**Background**

Builders of small assembly and packing machines need to push, lift, clamp and eject work where there is little length to spare. They want a compact, double-acting pneumatic cylinder with a single rod, 50 mm bore and 100 mm stroke. A maker of pneumatic components will produce 20,000 a year, in a family with other strokes.

**Goals**

- Stroke 100 mm, +1/0.
- Pull at least 750 N at 5 bar.
- Move and stop a guided load of 22.5 kg at 200 mm/s, or 3.2 kg at 500 mm/s, without outside stops.
- Run smoothly from 0.5 bar up to 10 bar; proof pressure 15 bar.
- Let users sense the piston with their 4 mm round-body magnetic switches, on any side and anywhere along the stroke, without brackets.
- Let a fitter change the service seals with hand tools.
- Works cost of EUR 25 at most.

**Constraints**

- At most 75 mm wide, 80 mm high and 195 mm long with the rod in, thread included; at most 1.4 kg.
- Bolts flat against a plate by either end, with four M8 screws on a 50 x 50 mm square that reach 12 mm in.
- Two R 1/4 taper fittings (ISO 7-1), both on one side.
- Rod end M18 x 1.5, at least 22 mm of thread, with a thin lock nut. A 17 mm spanner with 6 mm jaws holds the rod when it is in.
- The host machine guides the load and stops the rod turning. Allow 10 N of stray side load at the rod's tip.
- Filtered air, dry indoor halls, -10 to 60 °C.
- The maker has no taper taps or thread mills, and new moulds and dies must serve the other strokes too.

# The design

**Numbered decisions**

**1. What the air and the load do.** The piston has 1,963 mm², so it pushes with 982 N at 5 bar and 2,945 N at proof pressure. The moving parts will weigh about 0.5 kg. Both payloads then arrive with the same energy: ½ x 3.7 kg x (0.5 m/s)² = 0.46 J, and ½ x 23 kg x (0.2 m/s)² = 0.46 J. I estimate the blow on metal stops at about 10 kN, still to be tested. It governs the stops; pressure governs the barrel and the seals.

**2. A 20 mm rod.** The M18 thread must pass through the bushing, so the rod is thicker than 18. At 20 mm it leaves 1,649 mm² and pulls 825 N at 5 bar. A 25 mm rod would leave 736 N, under the target.

**3. One blind barrel instead of a tube between two heads.** A head takes about 24 mm: a 14 mm port mouth with 3.5 of metal on both sides, and some 3 for the tube joint. Two of them, with 100.3 of travel, a 17.3 piston and 33.5 of rod outside, come to 199 mm, over the limit. I bore the barrel blind from one aluminium profile, so its ports sit over the bore. It is 140.5 long, and the cylinder is 174 with the rod in.

A hollow profile with a second cover would save metal, but it adds a seal, a ring and another ring groove. The price of the blind bore is chips: 19.6 cm² x 13.45 cm x 2.7 g/cm³ = 0.71 kg a body.

**4. Metal only where screws and fittings need it.** The core is 62 square. At 58 it would leave only 1.5 mm outside the snap ring's groove, and 0.8 at the front port; at 62 it leaves 3.5 and 2.8. That costs 0.13 kg and sets the switches about 2 mm farther from the magnet. The core's faces lie 2 outside the M8 threads on the 50 square, so four corner lobes stand 1 proud. Their 7 mm radius is concentric with the screws and leaves 3 mm outside each thread.

A taper port needs 10.7 mm of depth, and the barrel wall is 6. A rib 10 high carries both ports. A square body that reaches the rib's height on every side would be 82 wide, over the limit, and the body alone would weigh over 1.5 kg. Eight grooves, two to a side, take the switches.

**5. A front that opens with pliers.** A screwed flange would compete with the mounting screws for the corners. Instead, a collar sits on a 30° cone in a 52 mm seat, behind a standard 52 x 2 snap ring.

- The seat is wider than the 50.5 piston seal, so the seal passes the ring groove untouched before the cone squeezes it into the bore.
- On its cone the collar leaves the whole 2.2 groove free for the ring. Air then lifts it 0.2, and the stroke grows from 100.3 to 100.5.
- The hub stays at least 0.3 under the mounting face.

**6. Stops that send the blow straight into the barrel.** Going out, the piston's front flange lands on a ring of the collar from 38.6 to 43.4 across, close under the snap ring. The lip ahead of the ring is 3 long, and the ring bears on 326° of it: 10,000 N / (0.906 x π x 55 x 3 mm²) = 21 MPa of shear. Coming in, the piston lands on the rear wall from 40 to 43.4 across, near the barrel. An R2 fillet joins wall and barrel. The wall is 5.3 thick at its recess; as a clamped plate it sees 0.75 x 1.5 x (25/5.3)² = 25 MPa at proof pressure.

**7. Air that gets past the stops.** Each port feeds a 3 mm hole set 3.7 rearward. The front hole opens behind the collar's gasket, the rear one into a relief on the piston's back. No sliding seal crosses either hole while the cylinder runs; the piston seal passes the front one only at assembly and service. Two notches in the collar and a slot across the piston let air reach the faces at rest. At 500 mm/s the air in the hole moves at 1,963 x 0.5 / 7.07 = 139 m/s, well below the speed of sound.

**8. Two guides, far apart.** With the rod out, its tip is 139 ahead of the bushing's middle. The 8 mm bushing alone would take 10 N x 139 mm as two opposed loads some 5.3 mm apart, about 260 N each. A wear ring at the back of the piston, 23.7 behind the bushing, takes 59 N instead: 0.3 MPa over 49.8 x 4 mm. The bushing then carries 69 N, or 0.43 MPa. A bushing with less than about 0.04 of play touches at its ends before the ring reaches the bore, and takes more until it has worn in.

**9. A piston in two halves, staked on.** A rigid ring magnet cannot be sprung into a groove, so the piston splits into a spacer and a rear half with the magnet between them. The magnet has 0.2 of float, so the joint clamps metal to metal.

A nut would need a thread, a locking means and length behind the piston. For the cost target I spin the rod's hollow tail into a countersink. At proof pressure the return pull of 2,474 N puts 25 MPa under the 18 mm head. The outward stop loads it more: the moving load pulls through the head with up to about 10 kN, or 100 MPa. The joint and its small O-ring are never opened; the service seals and the wear ring can still be changed.

**10. Light seals for low pressure.** The piston seal is squeezed by only 6.5 % and the rod seal is a U-cup that air opens. I estimate 37 N of drag in all, against 0.05 x 1,649 = 82 N at 0.5 bar on the return. Nitrile suits air, grease and the temperatures.

**Making**

- **Body:** 6063-T6, extruded solid, sawn, bored, drilled, tapped, honed and hard anodised. The ports are cut with a single point on the lathe, so each has 1.3 mm, about one thread, of run-out behind 9.4 of full thread.
- **Collar:** A380, die-cast because turning it from bar would waste metal and time. It has 3° of draft or more; all fits are turned.
- **Piston rod:** C45 bar, turned, milled, ground, hard chromed.
- **Spacer and piston:** 6061-T6 bar, turned; the piston's air slot is milled.
- **Bushing:** sintered bronze, sized and filled with oil.
- **Seals and wear ring:** moulded nitrile and acetal.
- **Bought:** two O-rings (47 x 1.5 and 14 x 1.5), snap ring, ferrite magnet 48 x 40 x 3, M18 x 1.5 thin nut.

Only the body and rod change with the stroke, so every mould and die serves the family. The cylinder has no cables; hoses, valve and flow controls belong to the host.

**Assembly**

1. Press the bushing into the collar from the front. Fold in the rod seal from behind and stretch on the gasket.
2. Fit the piston seal, wear ring and small O-ring to the piston.
3. Slide spacer, magnet and piston onto the rod's tail, hold them on the shoulder and stake.
4. Grease, and ease the collar over the thread and the ramped flats.
5. Slide the cartridge into the body and close in the snap ring.
6. Test for leaks and smooth travel, then fit the nut.

For service, secure the load, vent both ports, take off the nut and snap ring and draw out the cartridge.

**Check against the brief**

| Target | Verdict |
|---|---|
| Stroke | Met at nominal sizes: 100.3 to 100.5 mm; the parts' tolerances, not yet set, must together stay within -0.3 and +0.5 |
| Pull at 5 bar | Not shown: 825 N, about 790 after estimated drag; the drag at 5 bar must be measured and stay under 75 N |
| Payloads and speeds | Missed as drawn: the estimated peak of 210 MPa in the ring groove is at the yield of 6063-T6, about 215 MPa, and far above its fatigue strength, about 70 MPa |
| 0.5 to 10 bar; 15 bar proof | To be tested |
| Switches | Grooves on all four sides; switching to be tested |
| Seal change | Met: a spanner for the nut, pliers for the snap ring |
| Size | Met: 64 x 73 x 174 mm |
| Mass | Met: body 0.76 + rod 0.37 + the rest 0.17 = 1.3 kg, under 1.4 |
| Mounting | Met: M8, 14 deep, both ends |
| Fittings | Met only with the port at nominal size: spanner tight at 9.3 mm at most, in a 10.7 pocket. The standard lets the port take 1.7 more, which makes 11.0, so it needs a closer limit |
| Rod end | Met: 26 mm of thread with its chamfers; 6 mm jaws fit, on 4.9 mm of flat, where no mounting plate covers the front; with one, the rod must come out first, and the buyer must say if that will do |
| Side load of 10 N | To be tested: pressures are low once the wear ring bears, but a tight bushing wears at its ends first |
| -10 to 60 °C | To be tested |
| Tooling | Met: no taper tap or thread mill; shared moulds and dies |
| EUR 25 | Not costed, which must be done before release; the die-cast collar, staked joint and shared pieces serve it |

The ring groove is the weakest place, and I don't accept it as drawn. Its walls are 3.5 at the flats, 2.7 at the switch grooves and 2.8 at the front port; with a 58 core they would be 0.8 to 1.5, and the peak far above yield. The full blow puts 64 N on each mm of the groove's rim that the ring touches. If the thinnest wall takes half of the ring's moment, it sees 64/2.7 + 3 x 64 x 2.1/2.7² = 79 MPa, and the R0.2 corner raises that some 2.7 times, to about 210 MPa. Life at 0.46 J on every stroke is therefore unproved. Heavy duty wants outside stops, which the brief rules out, and a groove that cracks through lets the air throw out collar and rod. Before release, a rubber bumper between piston and collar must bring the peak under the fatigue strength of 6063-T6, about 70 MPa, and full blows must prove the planned life. That means a blow of at most 10 x 70/210 = 3.3 kN. With 5 bar behind the piston, a bumper that acts as a plain spring would give by 0.46 J / (3.3/2 - 0.98 kN) = 0.69 mm, and the stroke's tolerance leaves 0.5. At 10 bar the push of 1.96 kN is more than half of 3.3, so no plain spring keeps the blow that low, and the bumper must also damp. Its seat, shape and hardness from -10 to 60 °C, and the travel between the stops, have to be worked out together. The model doesn't have the bumper yet. The rear wall takes the same blow coming in; the stress in its fillet, which the rear air hole cuts, is still to be worked out and may call for a second bumper.

Also open:

- There is no cushion, no brake and no rod wiper, so the cylinder suits clean halls only. The brief says dry, not clean: the buyer must confirm clean halls, or the collar needs a wiper. Where it lifts, lost air would drop up to 22.5 kg, so the host's circuit needs a pilot-operated check valve at the loaded port, with a hand vent for service; the buyer has yet to agree to it.
- Only its press fit keeps the bushing from following the rod out. Its hold at the least interference, 0.019 mm, and at 60 °C must be worked out.

design.py (build123d, millimetres) builds the pieces and their assembly, and ends with product, the parts list, where each made piece names the folder of its shop programs. Its other words: bodies: what moves as one, the first standing still; joins: how the copies of a body hold; joints: a tree, each at 0 in the pose drawn; flexible: thin and springy; stops: copies that meet at the end of a range; order: each copy with the way it comes from, and how far; show: about six seconds of the product at work; stands: false if it is held, hung or bolted down; mounted: what a wall, door or bench holds; set: formed after fitting; comes_out: pulls right out; yearly: how many are made in a year; spec: the ratings, loads, sizes and flows of such a product; drives: what moves each axis; tools: tool points with their payload; tolerances: datums, sizes and fits that matter, by piece.

FILE: design.py
"""Compact pneumatic cylinder: double acting, 50 mm bore, 100 mm stroke, magnetic piston, male rod end.

Every piece lies about its own Z axis, with +Z the way the rod goes out and +Y toward the ports.
"""

from math import pi, radians, tan

from build123d import *


# Ratings
BORE = 50
STROKE = 100
TRAVEL = STROKE + 0.3  # between the stops: the stroke is 100 +1/0
ROD_D = 20
RATED_BAR, MOST_BAR, PROOF_BAR = 5, 10, 15
LEAD_IN = 30  # every ramp that a seal passes, degrees to the axis
EDGE = 0.3  # broken edges
MOUTH_CHAMFER = 0.5  # lead-ins of bores and spigots
TOOL_R = 0.4  # turned inside corners

# Body: the extruded section
BODY_W = 64
BODY_L = 140.5
CORE_W = 62  # leaves at least 2.6 outside the snap ring's groove, even at the switch grooves
LOBE_R = 7
LOBE_GAP = 39  # between the feet of two lobes; their flanks rise at 45 degrees
RIB_W = 19
RIB_TOP = 41  # above the axis
RIB_LEAN = 5
SWITCH_D = 4.4  # grooves for 4 mm round-body switches (D-M9, D-A9)
SWITCH_MOUTH = 3.2
SWITCH_PITCH = 29.5
SWITCH_SUNK = 2.2
DIE_R = 0.4

# Body: the bore, with depths from the front face
SEAT_D = 52
SEAT_DEPTH = 7.5
RING_AT = 3
RING_GROOVE_D, RING_GROOVE_W = 55, 2.2  # groove for a JIS B 2804 ring of size 52
RING_GROOVE_R = 0.2  # in its corners, a tenth of the ring's thickness
REAR_WALL = 6  # closed, in one piece with the barrel
FLOOR_R = 2  # carries the piston's blow from the rear wall into the barrel
RECESS_D, RECESS_DEPTH = 40, 0.7  # lets air behind the piston at rest, and keeps its blow close to the barrel
BORE_DEPTH = BODY_L - REAR_WALL
CONE_L = (SEAT_D - BORE) / 2 / tan(radians(LEAD_IN))

# Body: mounting holes, ISO M8 x 1.25
MOUNT_PITCH = 50
MOUNT_D, MOUNT_LEAD, MOUNT_DEPTH = 8, 1.25, 14
MOUNT_DRILL, MOUNT_DRILL_DEPTH = 6.8, 18
MOUNT_SINK = 9
DRILL_POINT = 140

# Body: taper ports, ISO 7-1 (JIS B 0203) Rc 1/4, with the gauge plane in the rib's top.
# An R 1/4 fitting is hand tight at 6.0 +-1.3 and spanner tight 1.5 turns on, at 9.3 at most.
PORT_FROM_END = 10.5
PORT_D, PORT_CORE, PORT_LEAD, PORT_TAPER = 13.157, 11.445, 1.337, 1 / 16
PORT_DEPTH, POCKET_DEPTH = 9.4, 10.7  # full thread as JIS B 0203 asks, and the flat floor
PORT_SINK = 14
PASSAGE_D, PASSAGE_DEPTH = 3, 19.5
PASSAGE_OFFSET = 3.7  # rearward of each port, clear of the seals and the wear ring
PORTS = (PORT_FROM_END, BODY_L - PORT_FROM_END)
PASSAGES = tuple(port + PASSAGE_OFFSET for port in PORTS)

# Snap ring, JIS B 2804 internal ring 52 x 2, as it sits in its groove
RING_T = 2
RING_BACK, RING_TIP = 5.1, 2.9  # width opposite the gap, and at the gap
RING_LUG, RING_LUG_R = 6, 2
RING_HOLE, RING_HOLE_IN = 2.5, 0.3  # for the pliers, inward of the lug's middle
RING_HOLE_ANGLE = 23  # each side of the gap
RING_GAP_ANGLE = 17
RING_TURN = 80  # where the gap points, from +X

# Collar, with depths from the rim's front face
COLLAR_AT = RING_AT + RING_GROOVE_W  # seated on its cone it leaves the whole groove free; air then lifts it against the ring
COLLAR_L = 11.7
COLLAR_PLAY = 0.1
CONE_AT = SEAT_DEPTH - COLLAR_AT + COLLAR_PLAY / 2 / tan(radians(LEAD_IN))
HUB_D, HUB_H, HUB_R = 33, 4.7, 1.5  # it stays under the mounting face when the collar lifts
DISH_D, DISH_DEPTH = 43, 2.5
CAST_R, CAST_DRAFT, CAST_STOCK = 0.8, 3, 0.4
SPIGOT_L = 8
BOSS_D = 44  # a ring that is the piston's front stop, close under the snap ring; air passes round it
WEB, CORING_ID, CORING_OD = 3.5, 33, 38  # the groove that is cored between hub and boss
BOSS_RELIEF_D, BOSS_RELIEF = 36, 0.4  # keeps the blow off the lip behind the rod seal
NOTCH_W, NOTCH_DEPTH, NOTCH_DRAFT = 4, 0.8, 15  # two notches let air across the stop face
ROD_HOLE = 20.6  # behind the bushing
SEAL_LIP_D = 22  # the rod seal is folded in through this
SEAL_AT, SEAL_GROOVE_D, SEAL_GROOVE_W = 5.5, 28, 4.5
GASKET_AT = 5

# O-rings and their grooves, 20 % squeeze
CORD = 1.5
GASKET_BORE = 47
ORING_DEPTH, ORING_W = 1.2, 2

# Bushing
BUSH_D = 23
BUSH_L = 8
BUSH_SUNK = 1  # under the hub's face
BUSH_PRESS = 0.06  # in an H7 seat; it alone keeps the bushing from following the rod out
BUSH_BAND = 0.04  # tolerance of each diameter: about the size outside, above it in the bore
BUSH_LAND = 0.15  # the flat that the punch leaves at the foot of each chamfer
BUSH_BORE = ROD_D + 0.06  # free; the press fit closes it to a running fit on the chromed rod

# Rod seal, a U-cup at its free size, 15 % squeeze
CUP_W, CUP_HEEL = 4, 1.8
CUP_HEEL_PLAY, CUP_FLARE = 0.15, 0.35
CUP_LIP, CUP_LIP_EDGE, CUP_ROOT_R = 1.0, 0.4, 0.6

# Piston group, with depths from the rod's shoulder
PISTON_AT = COLLAR_AT + COLLAR_L + TRAVEL
GROUP_L = BORE_DEPTH - PISTON_AT
LAND_D = 49.4  # clear of the bore: the wear ring carries the piston
FLANGE_L = 2
MAGNET_OD, MAGNET_ID, MAGNET_T = 48, 40, 3  # its seat backs the flange where the collar strikes
MAGNET_PLAY, MAGNET_FLOAT = 0.3, 0.2  # the stake clamps spacer and piston metal to metal, not the magnet
MAGNET_SEAT_D = MAGNET_ID - MAGNET_PLAY
SPACER_L = FLANGE_L + MAGNET_T + MAGNET_FLOAT
PISTON_L = GROUP_L - SPACER_L
RELIEF_D, RELIEF_L = 44, 2  # the rear passage opens into it
AIR_SLOT_W, AIR_SLOT_DEPTH = 4, 1

# Piston's grooves, with depths from its front face; the wear ring lies at the back, far from the bushing
PISTON_GROOVE_AT, PISTON_GROOVE_D, PISTON_GROOVE_W = 1.2, 40, 2.8
WEAR_AT, WEAR_SEAT_D, WEAR_W = 5, 47, 4
WEAR_PLAY, WEAR_FLOAT, WEAR_GAP = 0.2, 0.2, 2

# Staked head: the tail's end is hollow, so that its wall rolls out under a force that the piston's countersink bears
STAKE_D, STAKE_RIM = 18, 0.6
STAKE_SUNK = 1.2  # the head lies under the air slot
HOLLOW_D, HOLLOW_DEPTH = 9, 3

# Piston seal at its free size, with the light squeeze of a sliding air seal, 6.5 %
SEAL_FOOT_W, SEAL_FOOT_H, SEAL_WEB = 2.6, 1.6, 1.8
SEAL_GRIP, SEAL_SQUEEZE = 0.1, 0.25  # on the groove's floor, and on the bore

# Piston rod
ROD_PLAY = 0.07  # 20 f8 once it has its 20 um of chrome
ROD_OUT = 33.5  # tip to front face, retracted
THREAD_D, THREAD_LEAD, THREAD_L = 18, 1.5, 26  # ISO M18 x 1.5
END_L = 28.5  # tip to shoulder
NECK_D = 16.2  # relief for a cut thread, where a rolled one leaves 17
TIP_CHAMFER = 1.3
FLATS, FLATS_OUT = 17, 1  # they begin so far ahead of the front face, and run out behind in ramps for the rod seal
TAIL_D, TAIL_PLAY = 14, 0.03
ROD_L = PISTON_AT + ROD_OUT  # from the piston's shoulder
RAMP_TOP, RAMP_FOOT = (ROD_L - END_L - (d - THREAD_D) / 2 / tan(radians(LEAD_IN)) for d in (ROD_D - ROD_PLAY, NECK_D))
FLATS_AT = PISTON_AT + FLATS_OUT
TAIL_L = GROUP_L - STAKE_SUNK
ROD_TURN = 28  # of a flat, from upright

# Rod nut, JIS B 1181 style 3, M18 x 1.5
NUT_AF, NUT_T = 27, 11
NUT_FACE, NUT_SINK, NUT_CORNER_R = 26, 19, 1
NUT_BACK = 2  # from the rod's tip
NUT_TURN = 26  # of a flat, from upright
NUT_RANGE = [round(360 * run / THREAD_LEAD) for run in (NUT_BACK + NUT_T - END_L, NUT_BACK + NUT_T)]  # from the shoulder to off the tip

DOWN = (Align.CENTER, Align.CENTER, Align.MAX)
UP = (Align.CENTER, Align.CENTER, Align.MIN)


def corners(sketch, *points):
    """The vertices of a half section at these (radius, height) points."""
    return [sketch.vertices().sort_by_distance((r, z, 0))[0] for r, z in points]


def rims(part, d, *heights):
    """The round edges of diameter d at these heights."""
    circles = part.edges().filter_by(GeomType.CIRCLE)
    return [e for e in circles if abs(2 * e.radius - d) < 1e-4 and any(abs(e.arc_center.Z - z) < 1e-4 for z in heights)]


def drill_point(d):
    """The height of a drill's cone."""
    return d / 2 / tan(radians(DRILL_POINT / 2))


def body_section():
    """The extrusion: a square core, four lobes, the port rib and eight switch grooves."""
    core, side, foot = CORE_W / 2, BODY_W / 2, LOBE_GAP / 2
    crest = foot + side - core
    rib_foot = RIB_W / 2 + (RIB_TOP - core) * tan(radians(RIB_LEAN))
    with BuildSketch() as groove:
        Circle(SWITCH_D / 2)
        Rectangle(SWITCH_D, SWITCH_MOUTH, align=(Align.MIN, Align.CENTER))
    with BuildSketch() as section:
        Rectangle(CORE_W, CORE_W)
        with PolarLocations(0, 4):
            Polygon((core, foot), (side, crest), (side, side), (crest, side), (foot, core), align=None)
        fillet(section.vertices().sort_by_distance((0, 0, 0))[-4:], LOBE_R)
        Polygon((rib_foot, core), (RIB_W / 2, RIB_TOP), (-RIB_W / 2, RIB_TOP), (-rib_foot, core), align=None)
        with PolarLocations(core - SWITCH_SUNK, 4), GridLocations(0, SWITCH_PITCH, 1, 2):
            add(groove.sketch, mode=Mode.SUBTRACT)
        tangents = [v for v in section.vertices() if min(abs(v.X), abs(v.Y)) > side - LOBE_R - 1e-4]
        fillet([v for v in section.vertices() if v not in tangents], DIE_R)
    return section.sketch


def make_body():
    """Barrel, frame and switch rail in one; origin in the middle of the front face."""
    section = body_section()
    with BuildPart() as body:
        extrude(section, amount=BODY_L, dir=(0, 0, -1))

        # blind bore, with the collar's seat and its cone
        with BuildSketch(Plane.XZ) as bore:
            Polygon((0, 0), (0, -BORE_DEPTH - RECESS_DEPTH), (RECESS_D / 2, -BORE_DEPTH - RECESS_DEPTH),
                    (RECESS_D / 2, -BORE_DEPTH), (BORE / 2, -BORE_DEPTH), (BORE / 2, -SEAT_DEPTH - CONE_L),
                    (SEAT_D / 2, -SEAT_DEPTH), (SEAT_D / 2, -MOUTH_CHAMFER), (SEAT_D / 2 + MOUTH_CHAMFER, 0), align=None)
            fillet(corners(bore, (BORE / 2, -BORE_DEPTH)), FLOOR_R)
        revolve(axis=Axis.Z, mode=Mode.SUBTRACT)
        with Locations((0, 0, -RING_AT)):
            Cylinder(RING_GROOVE_D / 2, RING_GROOVE_W, align=DOWN, mode=Mode.SUBTRACT)
        fillet(rims(body, RING_GROOVE_D, -RING_AT, -RING_AT - RING_GROOVE_W), RING_GROOVE_R)

        # mounting holes in both ends
        with Locations(Plane.XY, Plane.YX.offset(BODY_L)), GridLocations(MOUNT_PITCH, MOUNT_PITCH, 2, 2):
            CounterSinkHole(MOUNT_D / 2, MOUNT_SINK / 2, MOUNT_DEPTH, 90)
            Cylinder(MOUNT_DRILL / 2, MOUNT_DRILL_DEPTH, align=DOWN, mode=Mode.SUBTRACT)
            with Locations((0, 0, -MOUNT_DRILL_DEPTH)):
                Cone(0, MOUNT_DRILL / 2, drill_point(MOUNT_DRILL), align=DOWN, mode=Mode.SUBTRACT)

        # ports in the rib, each with its passage into the bore
        rib_top = Plane.ZX.offset(RIB_TOP)
        with Locations(rib_top), Locations(*[(-depth, 0) for depth in PORTS]):
            for d, deep in ((PORT_D, PORT_DEPTH), (PORT_CORE, POCKET_DEPTH)):
                Cone((d - deep * PORT_TAPER) / 2, d / 2, deep, align=DOWN, mode=Mode.SUBTRACT)
            Cone(0, PORT_SINK / 2, PORT_SINK / 2, align=DOWN, mode=Mode.SUBTRACT)
        with Locations(rib_top), Locations(*[(-depth, 0) for depth in PASSAGES]):
            Cylinder(PASSAGE_D / 2, PASSAGE_DEPTH, align=DOWN, mode=Mode.SUBTRACT)
    return body.part


def collar_casting():
    """The collar's outside as cast, with stock and draft where it is turned; origin on the rim's finished front face."""
    lean = tan(radians(CAST_DRAFT))
    rim, spigot, boss = (d / 2 + CAST_STOCK for d in (SEAT_D - COLLAR_PLAY, BORE - COLLAR_PLAY, BOSS_D))
    back, end = -SPIGOT_L - CAST_STOCK, -COLLAR_L - CAST_STOCK
    cone_foot = -CONE_AT - CONE_L
    boss_foot = (boss + (back - end) * lean, back)
    web = -DISH_DEPTH - WEB
    coring = [(CORING_ID / 2, web), (CORING_OD / 2, web)]
    flare = (web - end) * lean
    dish = [(DISH_D / 2, CAST_STOCK), (DISH_D / 2 - (DISH_DEPTH + CAST_STOCK) * lean, -DISH_DEPTH),
            (HUB_D / 2 + (HUB_H + DISH_DEPTH) * lean, -DISH_DEPTH)]
    with BuildPart() as casting:
        with BuildSketch(Plane.XZ) as half:
            Polygon((0, HUB_H), (0, end), (CORING_ID / 2 - flare, end), *coring, (CORING_OD / 2 + flare, end),
                    (boss, end), boss_foot, (spigot, back), (spigot + (cone_foot - back) * lean, cone_foot),
                    (rim, -CONE_AT), (rim + (CONE_AT + CAST_STOCK) * lean, CAST_STOCK), *dish, (HUB_D / 2, HUB_H), align=None)
            fillet(corners(half, (HUB_D / 2, HUB_H)), HUB_R)
            fillet(corners(half, *dish, *coring, boss_foot), CAST_R)
        revolve(axis=Axis.Z)

        # air notches across the stop face
        with BuildSketch(Plane.XY.offset(end)):
            with PolarLocations(BOSS_RELIEF_D / 2, 2):
                Rectangle((BORE - BOSS_RELIEF_D) / 2, NOTCH_W, align=(Align.MIN, Align.CENTER))
        extrude(amount=CAST_STOCK + NOTCH_DEPTH, taper=NOTCH_DRAFT, mode=Mode.SUBTRACT)
    return casting.part


def make_collar():
    """Closes the front of the bore, and carries the bushing, the rod seal and the tube gasket."""
    rim, spigot, faced = (SEAT_D - COLLAR_PLAY) / 2, (BORE - COLLAR_PLAY) / 2, DISH_D / 2 - 1
    casting = collar_casting()
    with BuildPart() as collar:
        add(casting)

        # turned outside: the ring's seat, rim, cone, spigot and boss
        with BuildSketch(Plane.XZ) as turned:
            Polygon((0, 2 * HUB_H), (0, -COLLAR_L), (BOSS_D / 2, -COLLAR_L), (BOSS_D / 2, -SPIGOT_L), (spigot, -SPIGOT_L),
                    (spigot, -CONE_AT - CONE_L), (rim, -CONE_AT), (rim, 0), (faced, 0), (faced, 2 * HUB_H), align=None)
            fillet(corners(turned, (BOSS_D / 2, -SPIGOT_L)), TOOL_R)
            chamfer(corners(turned, (BOSS_D / 2, -COLLAR_L), (spigot, -SPIGOT_L)), EDGE)
        revolve(axis=Axis.Z, mode=Mode.INTERSECT)
        with Locations((0, 0, -COLLAR_L)):
            Cylinder(BOSS_RELIEF_D / 2, BOSS_RELIEF, align=UP, mode=Mode.SUBTRACT)

        # bushing's seat, rod seal's groove and tube gasket's groove
        with Locations((0, 0, HUB_H)):
            CounterBoreHole(ROD_HOLE / 2, BUSH_D / 2, BUSH_SUNK + BUSH_L)
        with Locations((0, 0, -SEAL_AT)):
            Cylinder(SEAL_GROOVE_D / 2, SEAL_GROOVE_W, align=DOWN, mode=Mode.SUBTRACT)
            Cylinder(SEAL_LIP_D / 2, COLLAR_L, align=DOWN, mode=Mode.SUBTRACT)
        with BuildSketch(Plane.XY.offset(-GASKET_AT)):
            Circle(SEAT_D / 2)
            Circle(BORE / 2 - ORING_DEPTH, mode=Mode.SUBTRACT)
        extrude(amount=-ORING_W, mode=Mode.SUBTRACT)
        chamfer(rims(collar, BUSH_D, HUB_H) + rims(collar, SEAL_LIP_D, BOSS_RELIEF - COLLAR_L), EDGE)
    return collar.part


def make_bushing():
    """Oil-filled rod bearing, at its free size; origin on its rear face."""
    outer, inner = (BUSH_D + BUSH_PRESS) / 2, BUSH_BORE / 2
    with BuildPart() as bushing:
        with BuildSketch(Plane.XZ) as wall:
            with Locations(((outer + inner) / 2, BUSH_L / 2)):
                Rectangle(outer - inner - 2 * BUSH_LAND, BUSH_L)
                chamfer(wall.vertices(), EDGE)
                Rectangle(outer - inner, BUSH_L - 2 * EDGE)
        revolve(axis=Axis.Z)
    return bushing.part


def make_rod_seal():
    """U-cup, open toward the pressure; origin on its heel."""
    inner, outer = ROD_D / 2, SEAL_GROOVE_D / 2
    middle = (inner + outer) / 2
    with BuildPart() as seal:
        with BuildSketch(Plane.XZ):
            with BuildLine():
                Polyline((middle, 0), (outer - CUP_HEEL_PLAY, 0), (outer - CUP_HEEL_PLAY, -CUP_HEEL),
                         (outer + CUP_FLARE, CUP_LIP_EDGE - CUP_W), (outer, -CUP_W), (outer - CUP_LIP + CUP_FLARE, -CUP_W),
                         (middle + CUP_ROOT_R, -CUP_HEEL - CUP_ROOT_R))
                RadiusArc((middle + CUP_ROOT_R, -CUP_HEEL - CUP_ROOT_R), (middle, -CUP_HEEL), -CUP_ROOT_R)
                mirror(about=Plane.YZ.offset(middle))
            make_face()
        revolve(axis=Axis.Z)
    return seal.part


def o_ring(mean_d):
    with BuildPart() as ring:
        Torus(mean_d / 2, CORD / 2)
    return ring.part


def make_tube_gasket():
    """O-ring 47 x 1.5, in the middle of the gap that squeezes it, between collar and bore."""
    return o_ring(BORE - ORING_DEPTH)


def make_piston_gasket():
    """O-ring 14 x 1.5, in the middle of the gap that squeezes it, between the rod's tail and the piston."""
    return o_ring(TAIL_D + ORING_DEPTH)


def make_snap_ring():
    """Internal retaining ring, its gap toward +X; origin on its front face."""
    outer = RING_GROOVE_D / 2
    with BuildPart() as ring:
        with BuildSketch():
            Circle(outer)
            with Locations(((RING_BACK - RING_TIP) / 2, 0)):
                Circle(outer - (RING_BACK + RING_TIP) / 2, mode=Mode.SUBTRACT)
            lugs = PolarLocations(outer - RING_LUG / 2, 2, -RING_HOLE_ANGLE, 4 * RING_HOLE_ANGLE)
            with lugs:
                RectangleRounded(RING_LUG, RING_LUG, RING_LUG_R)
            Circle(outer, mode=Mode.INTERSECT)
            reach = SEAT_D * tan(radians(RING_GAP_ANGLE))
            Polygon((0, 0), (SEAT_D, -reach), (SEAT_D, reach), align=None, mode=Mode.SUBTRACT)
            with lugs, Locations((-RING_HOLE_IN, 0)):
                Circle(RING_HOLE / 2, mode=Mode.SUBTRACT)
        extrude(amount=-RING_T)

        # the tumbled rim clears the groove's corners
        with BuildSketch(Plane.XZ) as rim:
            Rectangle(outer, RING_T, align=(Align.MIN, Align.MAX))
            fillet(corners(rim, (outer, 0), (outer, -RING_T)), RING_GROOVE_R)
        revolve(axis=Axis.Z, mode=Mode.INTERSECT)
    return ring.part


def make_piston_rod(staked=True):
    """Origin on the shoulder that takes the spacer. Before it is staked, the tail is straight and longer."""
    rod, tail, thread, neck = (ROD_D - ROD_PLAY) / 2, (TAIL_D - TAIL_PLAY) / 2, THREAD_D / 2, NECK_D / 2
    thread_end = ROD_L - THREAD_L
    head, hollow = STAKE_D / 2, HOLLOW_D / 2
    flare = head - tail
    if staked:
        end = [(tail, flare + STAKE_RIM - TAIL_L), (head, STAKE_RIM - TAIL_L), (head, -TAIL_L),
               (hollow + flare, -TAIL_L), (hollow, flare - TAIL_L)]
    else:
        tip = -TAIL_L - stake_allowance()
        end = [(tail, tip + MOUTH_CHAMFER), (tail - MOUTH_CHAMFER, tip), (hollow, tip)]
    end += [(hollow, HOLLOW_DEPTH - TAIL_L), (0, HOLLOW_DEPTH + drill_point(HOLLOW_D) - TAIL_L)]
    with BuildPart() as piston_rod:
        with BuildSketch(Plane.XZ) as half:
            Polygon((0, ROD_L), (thread - TIP_CHAMFER, ROD_L), (thread, ROD_L - TIP_CHAMFER),
                    (thread, thread_end + thread - neck), (neck, thread_end), (neck, RAMP_FOOT),
                    (rod, RAMP_TOP), (rod, EDGE), (rod - EDGE, 0), (tail, 0), *end, align=None)
            fillet(corners(half, (tail, 0)), TOOL_R)
        revolve(axis=Axis.Z)

        # spanner flats, each with a ramp that lifts the rod seal's lip back onto the round
        flat, clear = FLATS / 2, ROD_D / 2 + 1
        with BuildSketch(Plane.YZ):
            Polygon((flat, thread_end), (flat, FLATS_AT), (clear, FLATS_AT - (clear - flat) / tan(radians(LEAD_IN))),
                    (clear, thread_end), align=None)
            mirror(about=Plane.YZ)
        extrude(amount=ROD_D, both=True, mode=Mode.SUBTRACT)
    return piston_rod.part


def stake_allowance():
    """The length of hollow tail that fills the piston's countersink, and makes up for its own lead-in."""
    tail, head, hollow = (TAIL_D - TAIL_PLAY) / 2, STAKE_D / 2, HOLLOW_D / 2
    rolled_out = (head - tail)**2 * (tail - hollow) + (head**2 - tail**2) * STAKE_RIM
    return (rolled_out + MOUTH_CHAMFER**2 * tail) / (tail**2 - hollow**2)


def make_spacer():
    """Front half of the piston, which carries the magnet; origin on the face at the rod's shoulder."""
    with BuildPart() as spacer:
        Cylinder(LAND_D / 2, FLANGE_L, align=DOWN)
        Cylinder(MAGNET_SEAT_D / 2, SPACER_L, align=DOWN)
        Hole(TAIL_D / 2)
        chamfer(rims(spacer, LAND_D, 0, -FLANGE_L) + rims(spacer, MAGNET_SEAT_D, -SPACER_L), EDGE)
        chamfer(rims(spacer, TAIL_D, 0), MOUTH_CHAMFER)
    return spacer.part


def make_magnet():
    """Bonded ferrite ring, magnetised along its axis; origin on its front face."""
    with BuildPart() as magnet:
        Cylinder(MAGNET_OD / 2, MAGNET_T, align=DOWN)
        Hole(MAGNET_ID / 2)
        chamfer(magnet.edges().filter_by(GeomType.CIRCLE), EDGE)
    return magnet.part


def make_wear_ring():
    """Split guide band, backed over its whole width by the piston's groove; origin on its front face."""
    with BuildPart() as ring:
        with BuildSketch():
            Circle((BORE - WEAR_PLAY) / 2)
            Circle(WEAR_SEAT_D / 2, mode=Mode.SUBTRACT)
            Rectangle(WEAR_GAP, BORE, align=(Align.CENTER, Align.MIN), mode=Mode.SUBTRACT)
        extrude(amount=-WEAR_W)
    return ring.part


def make_piston():
    """Origin on the face toward the spacer."""
    with BuildPart() as piston:
        Cylinder(LAND_D / 2, PISTON_L - RELIEF_L, align=DOWN)
        Cylinder(RELIEF_D / 2, PISTON_L, align=DOWN)

        # grooves for the seal and the wear ring
        for depth, d, width in ((PISTON_GROOVE_AT, PISTON_GROOVE_D, PISTON_GROOVE_W), (WEAR_AT, WEAR_SEAT_D, WEAR_W + WEAR_FLOAT)):
            with BuildSketch(Plane.XY.offset(-depth)):
                Circle(BORE / 2)
                Circle(d / 2, mode=Mode.SUBTRACT)
            extrude(amount=-width, mode=Mode.SUBTRACT)

        # hole for the rod's tail: the gasket's recess in front, the countersink for the staked head behind
        CounterBoreHole(TAIL_D / 2, TAIL_D / 2 + ORING_DEPTH, ORING_W)
        back = Plane.YX.offset(PISTON_L)
        with Locations(back):
            CounterSinkHole(TAIL_D / 2, STAKE_D / 2 + STAKE_RIM + STAKE_SUNK, PISTON_L, 90)
        chamfer(rims(piston, LAND_D, 0, RELIEF_L - PISTON_L) + rims(piston, RELIEF_D, -PISTON_L)
                + rims(piston, TAIL_D + 2 * ORING_DEPTH, 0), EDGE)

        # air slot across the face that lands on the rear wall
        with Locations(back):
            Box(AIR_SLOT_W, BORE, AIR_SLOT_DEPTH, align=DOWN, mode=Mode.SUBTRACT)
    return piston.part


def make_piston_seal():
    """Double-acting ring with a wide foot, a slim web and a round nose; origin in its middle plane."""
    inner, outer = PISTON_GROOVE_D / 2 - SEAL_GRIP, BORE / 2 + SEAL_SQUEEZE
    with BuildPart() as seal:
        with BuildSketch(Plane.XZ):
            with Locations((inner, 0)):
                RectangleRounded(SEAL_FOOT_H, SEAL_FOOT_W, EDGE, align=(Align.MIN, Align.CENTER))
                Rectangle(outer - inner - SEAL_WEB / 2, SEAL_WEB, align=(Align.MIN, Align.CENTER))
            with Locations((outer - SEAL_WEB / 2, 0)):
                Circle(SEAL_WEB / 2)
        revolve(axis=Axis.Z)
    return seal.part


def make_rod_nut():
    """Thin cold-formed hexagon nut, its corners rounded and chamfered at 30 degrees; origin on its rear face."""
    face, far = NUT_FACE / 2, NUT_AF * 0.6
    drop = (far - face) * tan(radians(30))
    with BuildPart() as nut:
        with BuildSketch() as hexagon:
            RegularPolygon(NUT_AF / 2, 6, major_radius=False)
            fillet(hexagon.vertices(), NUT_CORNER_R)
        extrude(amount=NUT_T)
        with BuildSketch(Plane.XZ):
            Polygon((0, 0), (face, 0), (far, drop), (far, NUT_T - drop), (face, NUT_T), (0, NUT_T), align=None)
        revolve(axis=Axis.Z, mode=Mode.INTERSECT)
        Hole(THREAD_D / 2)
        chamfer(rims(nut, THREAD_D, 0, NUT_T), (NUT_SINK - THREAD_D) / 2)
    return nut.part


# The cylinder lies on its lower lobes, ports up, rod toward -Y, with its front face at y = 0.
AXIS_H = BODY_W / 2
OUT, IN = [0, -1, 0], [0, 1, 0]


def at(depth, turn=0):
    """A place on the bore's axis, so far behind the front face."""
    return Location((0, depth, AXIS_H), (90, 0, turn))


def on_axis(depth, up=0):
    return [0, depth, AXIS_H + up]


if __name__ == "__main__":
    assembly = Compound(children=[
        at(0) * make_body(),  # Body-1
        at(COLLAR_AT) * make_collar(),  # Collar-1
        at(COLLAR_AT - HUB_H + BUSH_SUNK + BUSH_L) * make_bushing(),  # Bushing-1
        at(COLLAR_AT + SEAL_AT) * make_rod_seal(),  # Rod seal-1
        at(COLLAR_AT + GASKET_AT + ORING_W / 2) * make_tube_gasket(),  # Tube gasket-1
        at(RING_AT, RING_TURN) * make_snap_ring(),  # Snap ring-1
        at(PISTON_AT, ROD_TURN) * make_piston_rod(),  # Piston rod-1
        at(PISTON_AT) * make_spacer(),  # Spacer-1
        at(PISTON_AT + FLANGE_L) * make_magnet(),  # Magnet-1
        at(PISTON_AT + SPACER_L + WEAR_AT + WEAR_FLOAT / 2) * make_wear_ring(),  # Wear ring-1
        at(PISTON_AT + SPACER_L) * make_piston(),  # Piston-1
        at(PISTON_AT + SPACER_L + ORING_W / 2) * make_piston_gasket(),  # Piston gasket-1
        at(PISTON_AT + SPACER_L + PISTON_GROOVE_AT + PISTON_GROOVE_W / 2) * make_piston_seal(),  # Piston seal-1
        at(NUT_BACK + NUT_T - ROD_OUT, NUT_TURN) * make_rod_nut(),  # Rod nut-1
    ])

RATED_PUSH, MOST_PUSH, PROOF_PUSH = (round(pi / 4 * BORE**2 * bar / 10) for bar in (RATED_BAR, MOST_BAR, PROOF_BAR))  # newtons

# Supply: filtered air at 0.5 to 10 bar from the host's five-port valve; the rear port drives the rod out, the front port in.
# At 5 bar the rod pushes with 982 N and pulls with 825 N. It is free to spin; the host's guide takes torque and side load.
# There are no electric parts: switches and their leads are the user's, and the stop circuit is the host's dump valve.
product = {
    "name": "Compact pneumatic cylinder, 50 mm bore, 100 mm stroke",
    "yearly": 20000,
    "pieces": {
        "Body": {"folder": "body", "material": "aluminium 6063-T6", "finish": "anodised aluminium"},
        "Collar": {"folder": "collar", "material": "aluminium A380", "finish": "#a9a8a3 paint"},
        "Bushing": {"folder": "bushing", "material": "sintered bronze", "finish": "bronze"},
        "Rod seal": {"folder": "rod_seal", "material": "rubber NBR", "finish": "black rubber"},
        "Piston rod": {"folder": "piston_rod", "material": "steel C45", "finish": "chrome", "set": True,
                       "threads": [{"male": True, "d": THREAD_D, "pitch": THREAD_LEAD, "from": [0, 0, ROD_L], "to": [0, 0, ROD_L - THREAD_L]}]},
        "Spacer": {"folder": "spacer", "material": "aluminium 6061-T6", "finish": "aluminium"},
        "Piston": {"folder": "piston", "material": "aluminium 6061-T6", "finish": "aluminium"},
        "Wear ring": {"folder": "wear_ring", "material": "acetal (POM)", "finish": "white plastic", "flexible": True},
        "Piston seal": {"folder": "piston_seal", "material": "rubber NBR", "finish": "black rubber"},
        "Tube gasket": {"bought": f"ORING {GASKET_BORE}x{CORD}", "material": "rubber NBR", "finish": "black rubber"},
        "Piston gasket": {"bought": f"ORING {TAIL_D}x{CORD}", "material": "rubber NBR", "finish": "black rubber"},
        "Snap ring": {"bought": "internal retaining ring (circlip) JIS B 2804 52 x 2", "material": "spring steel", "finish": "blackened steel", "flexible": True},
        "Magnet": {"bought": f"bonded ferrite ring magnet {MAGNET_OD} x {MAGNET_ID} x {MAGNET_T}", "material": "ferrite", "finish": "dark grey plastic", "grams": 6},
        "Rod nut": {"bought": "hexagon thin nut JIS B 1181 style 3 M18x1.5", "material": "steel", "finish": "zinc steel", "grams": 32,
                    "threads": [{"male": False, "d": THREAD_D, "pitch": THREAD_LEAD, "from": [0, 0, 0], "to": [0, 0, NUT_T]}]},
    },
    "bodies": {
        "barrel": ["Body-1", "Collar-1", "Bushing-1", "Rod seal-1", "Tube gasket-1", "Snap ring-1"],
        "rod": ["Piston rod-1", "Spacer-1", "Magnet-1", "Wear ring-1", "Piston-1", "Piston gasket-1", "Piston seal-1"],
        "nut": ["Rod nut-1"],
    },
    "joins": [["Bushing-1", "Collar-1", "press"], ["Piston rod-1", "Piston-1", "stake"], ["Snap ring-1", "Body-1", "snap"],
              ["Wear ring-1", "Piston-1", "snap"]],  # the split band springs over the rear land into its groove, where it may creep round
    "tolerances": {
        "Bushing": {"features": [{"at": [(BUSH_D + BUSH_PRESS) / 2, 0, BUSH_L / 2], "size": [-BUSH_BAND / 2, BUSH_BAND / 2]},
                                 {"at": [BUSH_BORE / 2, 0, BUSH_L / 2], "size": [0, BUSH_BAND]}]},
        "Collar": {"features": [{"at": [BUSH_D / 2, 0, HUB_H - BUSH_SUNK - BUSH_L / 2], "size": "H7"}]},
    },
    "joints": [{"name": "rod", "type": "turn-slide", "on": "barrel", "moves": "rod", "at": on_axis(0), "axis": OUT, "range": [0, TRAVEL]},
               {"name": "nut", "type": "screw", "on": "rod", "moves": "nut", "at": on_axis(-ROD_OUT), "axis": OUT,
                "pitch": THREAD_LEAD, "range": NUT_RANGE, "comes_out": True}],  # a jam nut: it locks against the part that the user screws on
    "stops": [{"joint": "rod.slide", "at": 0, "between": ["Piston-1", "Body-1"]},
              {"joint": "rod.slide", "at": TRAVEL, "between": ["Spacer-1", "Collar-1"]}],
    # rated at 5 bar and peak at 10, going out; coming in, the rod's area takes 16 % off both
    "drives": [{"joint": "rod.slide", "by": ["Body-1", "Piston-1"], "rated": RATED_PUSH, "peak": MOST_PUSH, "speed": 500, "brake": False}],
    "tools": [{"on": "Piston rod-1", "at": on_axis(-ROD_OUT), "payload_kg": 22.5}],  # guided, at 200 mm/s; 3.2 kg at 500 mm/s
    "stands": False, "mounted": ["Body-1"],  # it lies steady on its lobes, but works only bolted to its machine by either end
    # Seals, grooves, bushing, bore and rod take 3 to 5 g of lithium soap grease, grade 2, as they go together.
    # The seals are folded or stretched into their grooves, the wear ring is sprung open, and the snap ring is closed with pliers
    "order": [
        {"group": "head", "steps": [
            {"put": ["Collar-1"]},
            {"put": ["Bushing-1"], "from": OUT, "travel": 15},
            {"put": ["Rod seal-1"], "from": IN, "travel": 15},
            {"put": ["Tube gasket-1"], "from": IN, "travel": 15}]},
        {"group": "sealed piston", "steps": [
            {"put": ["Piston-1"]},
            {"put": ["Piston seal-1"], "from": OUT, "travel": 15},
            {"put": ["Wear ring-1"], "from": IN, "travel": 15},
            {"put": ["Piston gasket-1"], "from": OUT, "travel": 10}]},
        {"group": "cartridge", "steps": [
            {"put": ["Piston rod-1"]},
            {"put": ["Spacer-1"], "from": IN, "travel": 25},
            {"put": ["Magnet-1"], "from": IN, "travel": 25},
            {"put": ["@sealed piston"], "from": IN, "travel": 25},  # it is held down on the shoulder while the tail is spun over
            {"put": ["@head"], "from": OUT, "travel": 60}]},
        {"put": ["Body-1"]},
        {"put": ["@cartridge"], "from": OUT, "travel": 145},
        {"put": ["Snap ring-1"], "from": OUT, "travel": 45},
        {"put": ["Rod nut-1"], "from": OUT, "travel": 20},
    ],
    "show": [{"move": {"rod.slide": TRAVEL}, "seconds": 1.2}, {"move": {"rod.slide": 0}, "seconds": 1.2},
             {"move": {"rod.slide": TRAVEL}, "seconds": 0.8}, {"move": {"rod.turn": 180}, "seconds": 1.2},
             {"move": {"rod.turn": 0}, "seconds": 0.8}, {"move": {"rod.slide": 0}, "seconds": 0.8}],
    "spec": {
        "size": [BODY_W, BODY_L + ROD_OUT, AXIS_H + RIB_TOP],
        "grams": 1300,
        "mates": [["Body-1", f"holes {MOUNT_PITCH}"], ["Body-1", "M8"], ["Body-1", "Rc1/4"], ["Piston rod-1", "M18x1.5"]],
        # the stops also take a blow of 0.46 J, about 10 kN, which is no steady load
        "loads": [{"in": "Body-1", "bar": PROOF_BAR}, {"joint": "rod.slide", "newtons": PROOF_PUSH}],
        "flows": [
            {"of": "air", "bar": MOST_BAR, "in": on_axis(PORTS[0], RIB_TOP - 2), "out": on_axis(PISTON_AT - 2, BORE / 2 - 4), "bore": PASSAGE_D},
            {"of": "air", "bar": MOST_BAR, "in": on_axis(PORTS[1], RIB_TOP - 2), "out": on_axis(BORE_DEPTH - RELIEF_L / 2, -(BORE + RELIEF_D) / 4), "bore": PASSAGE_D},
        ],
    },
}
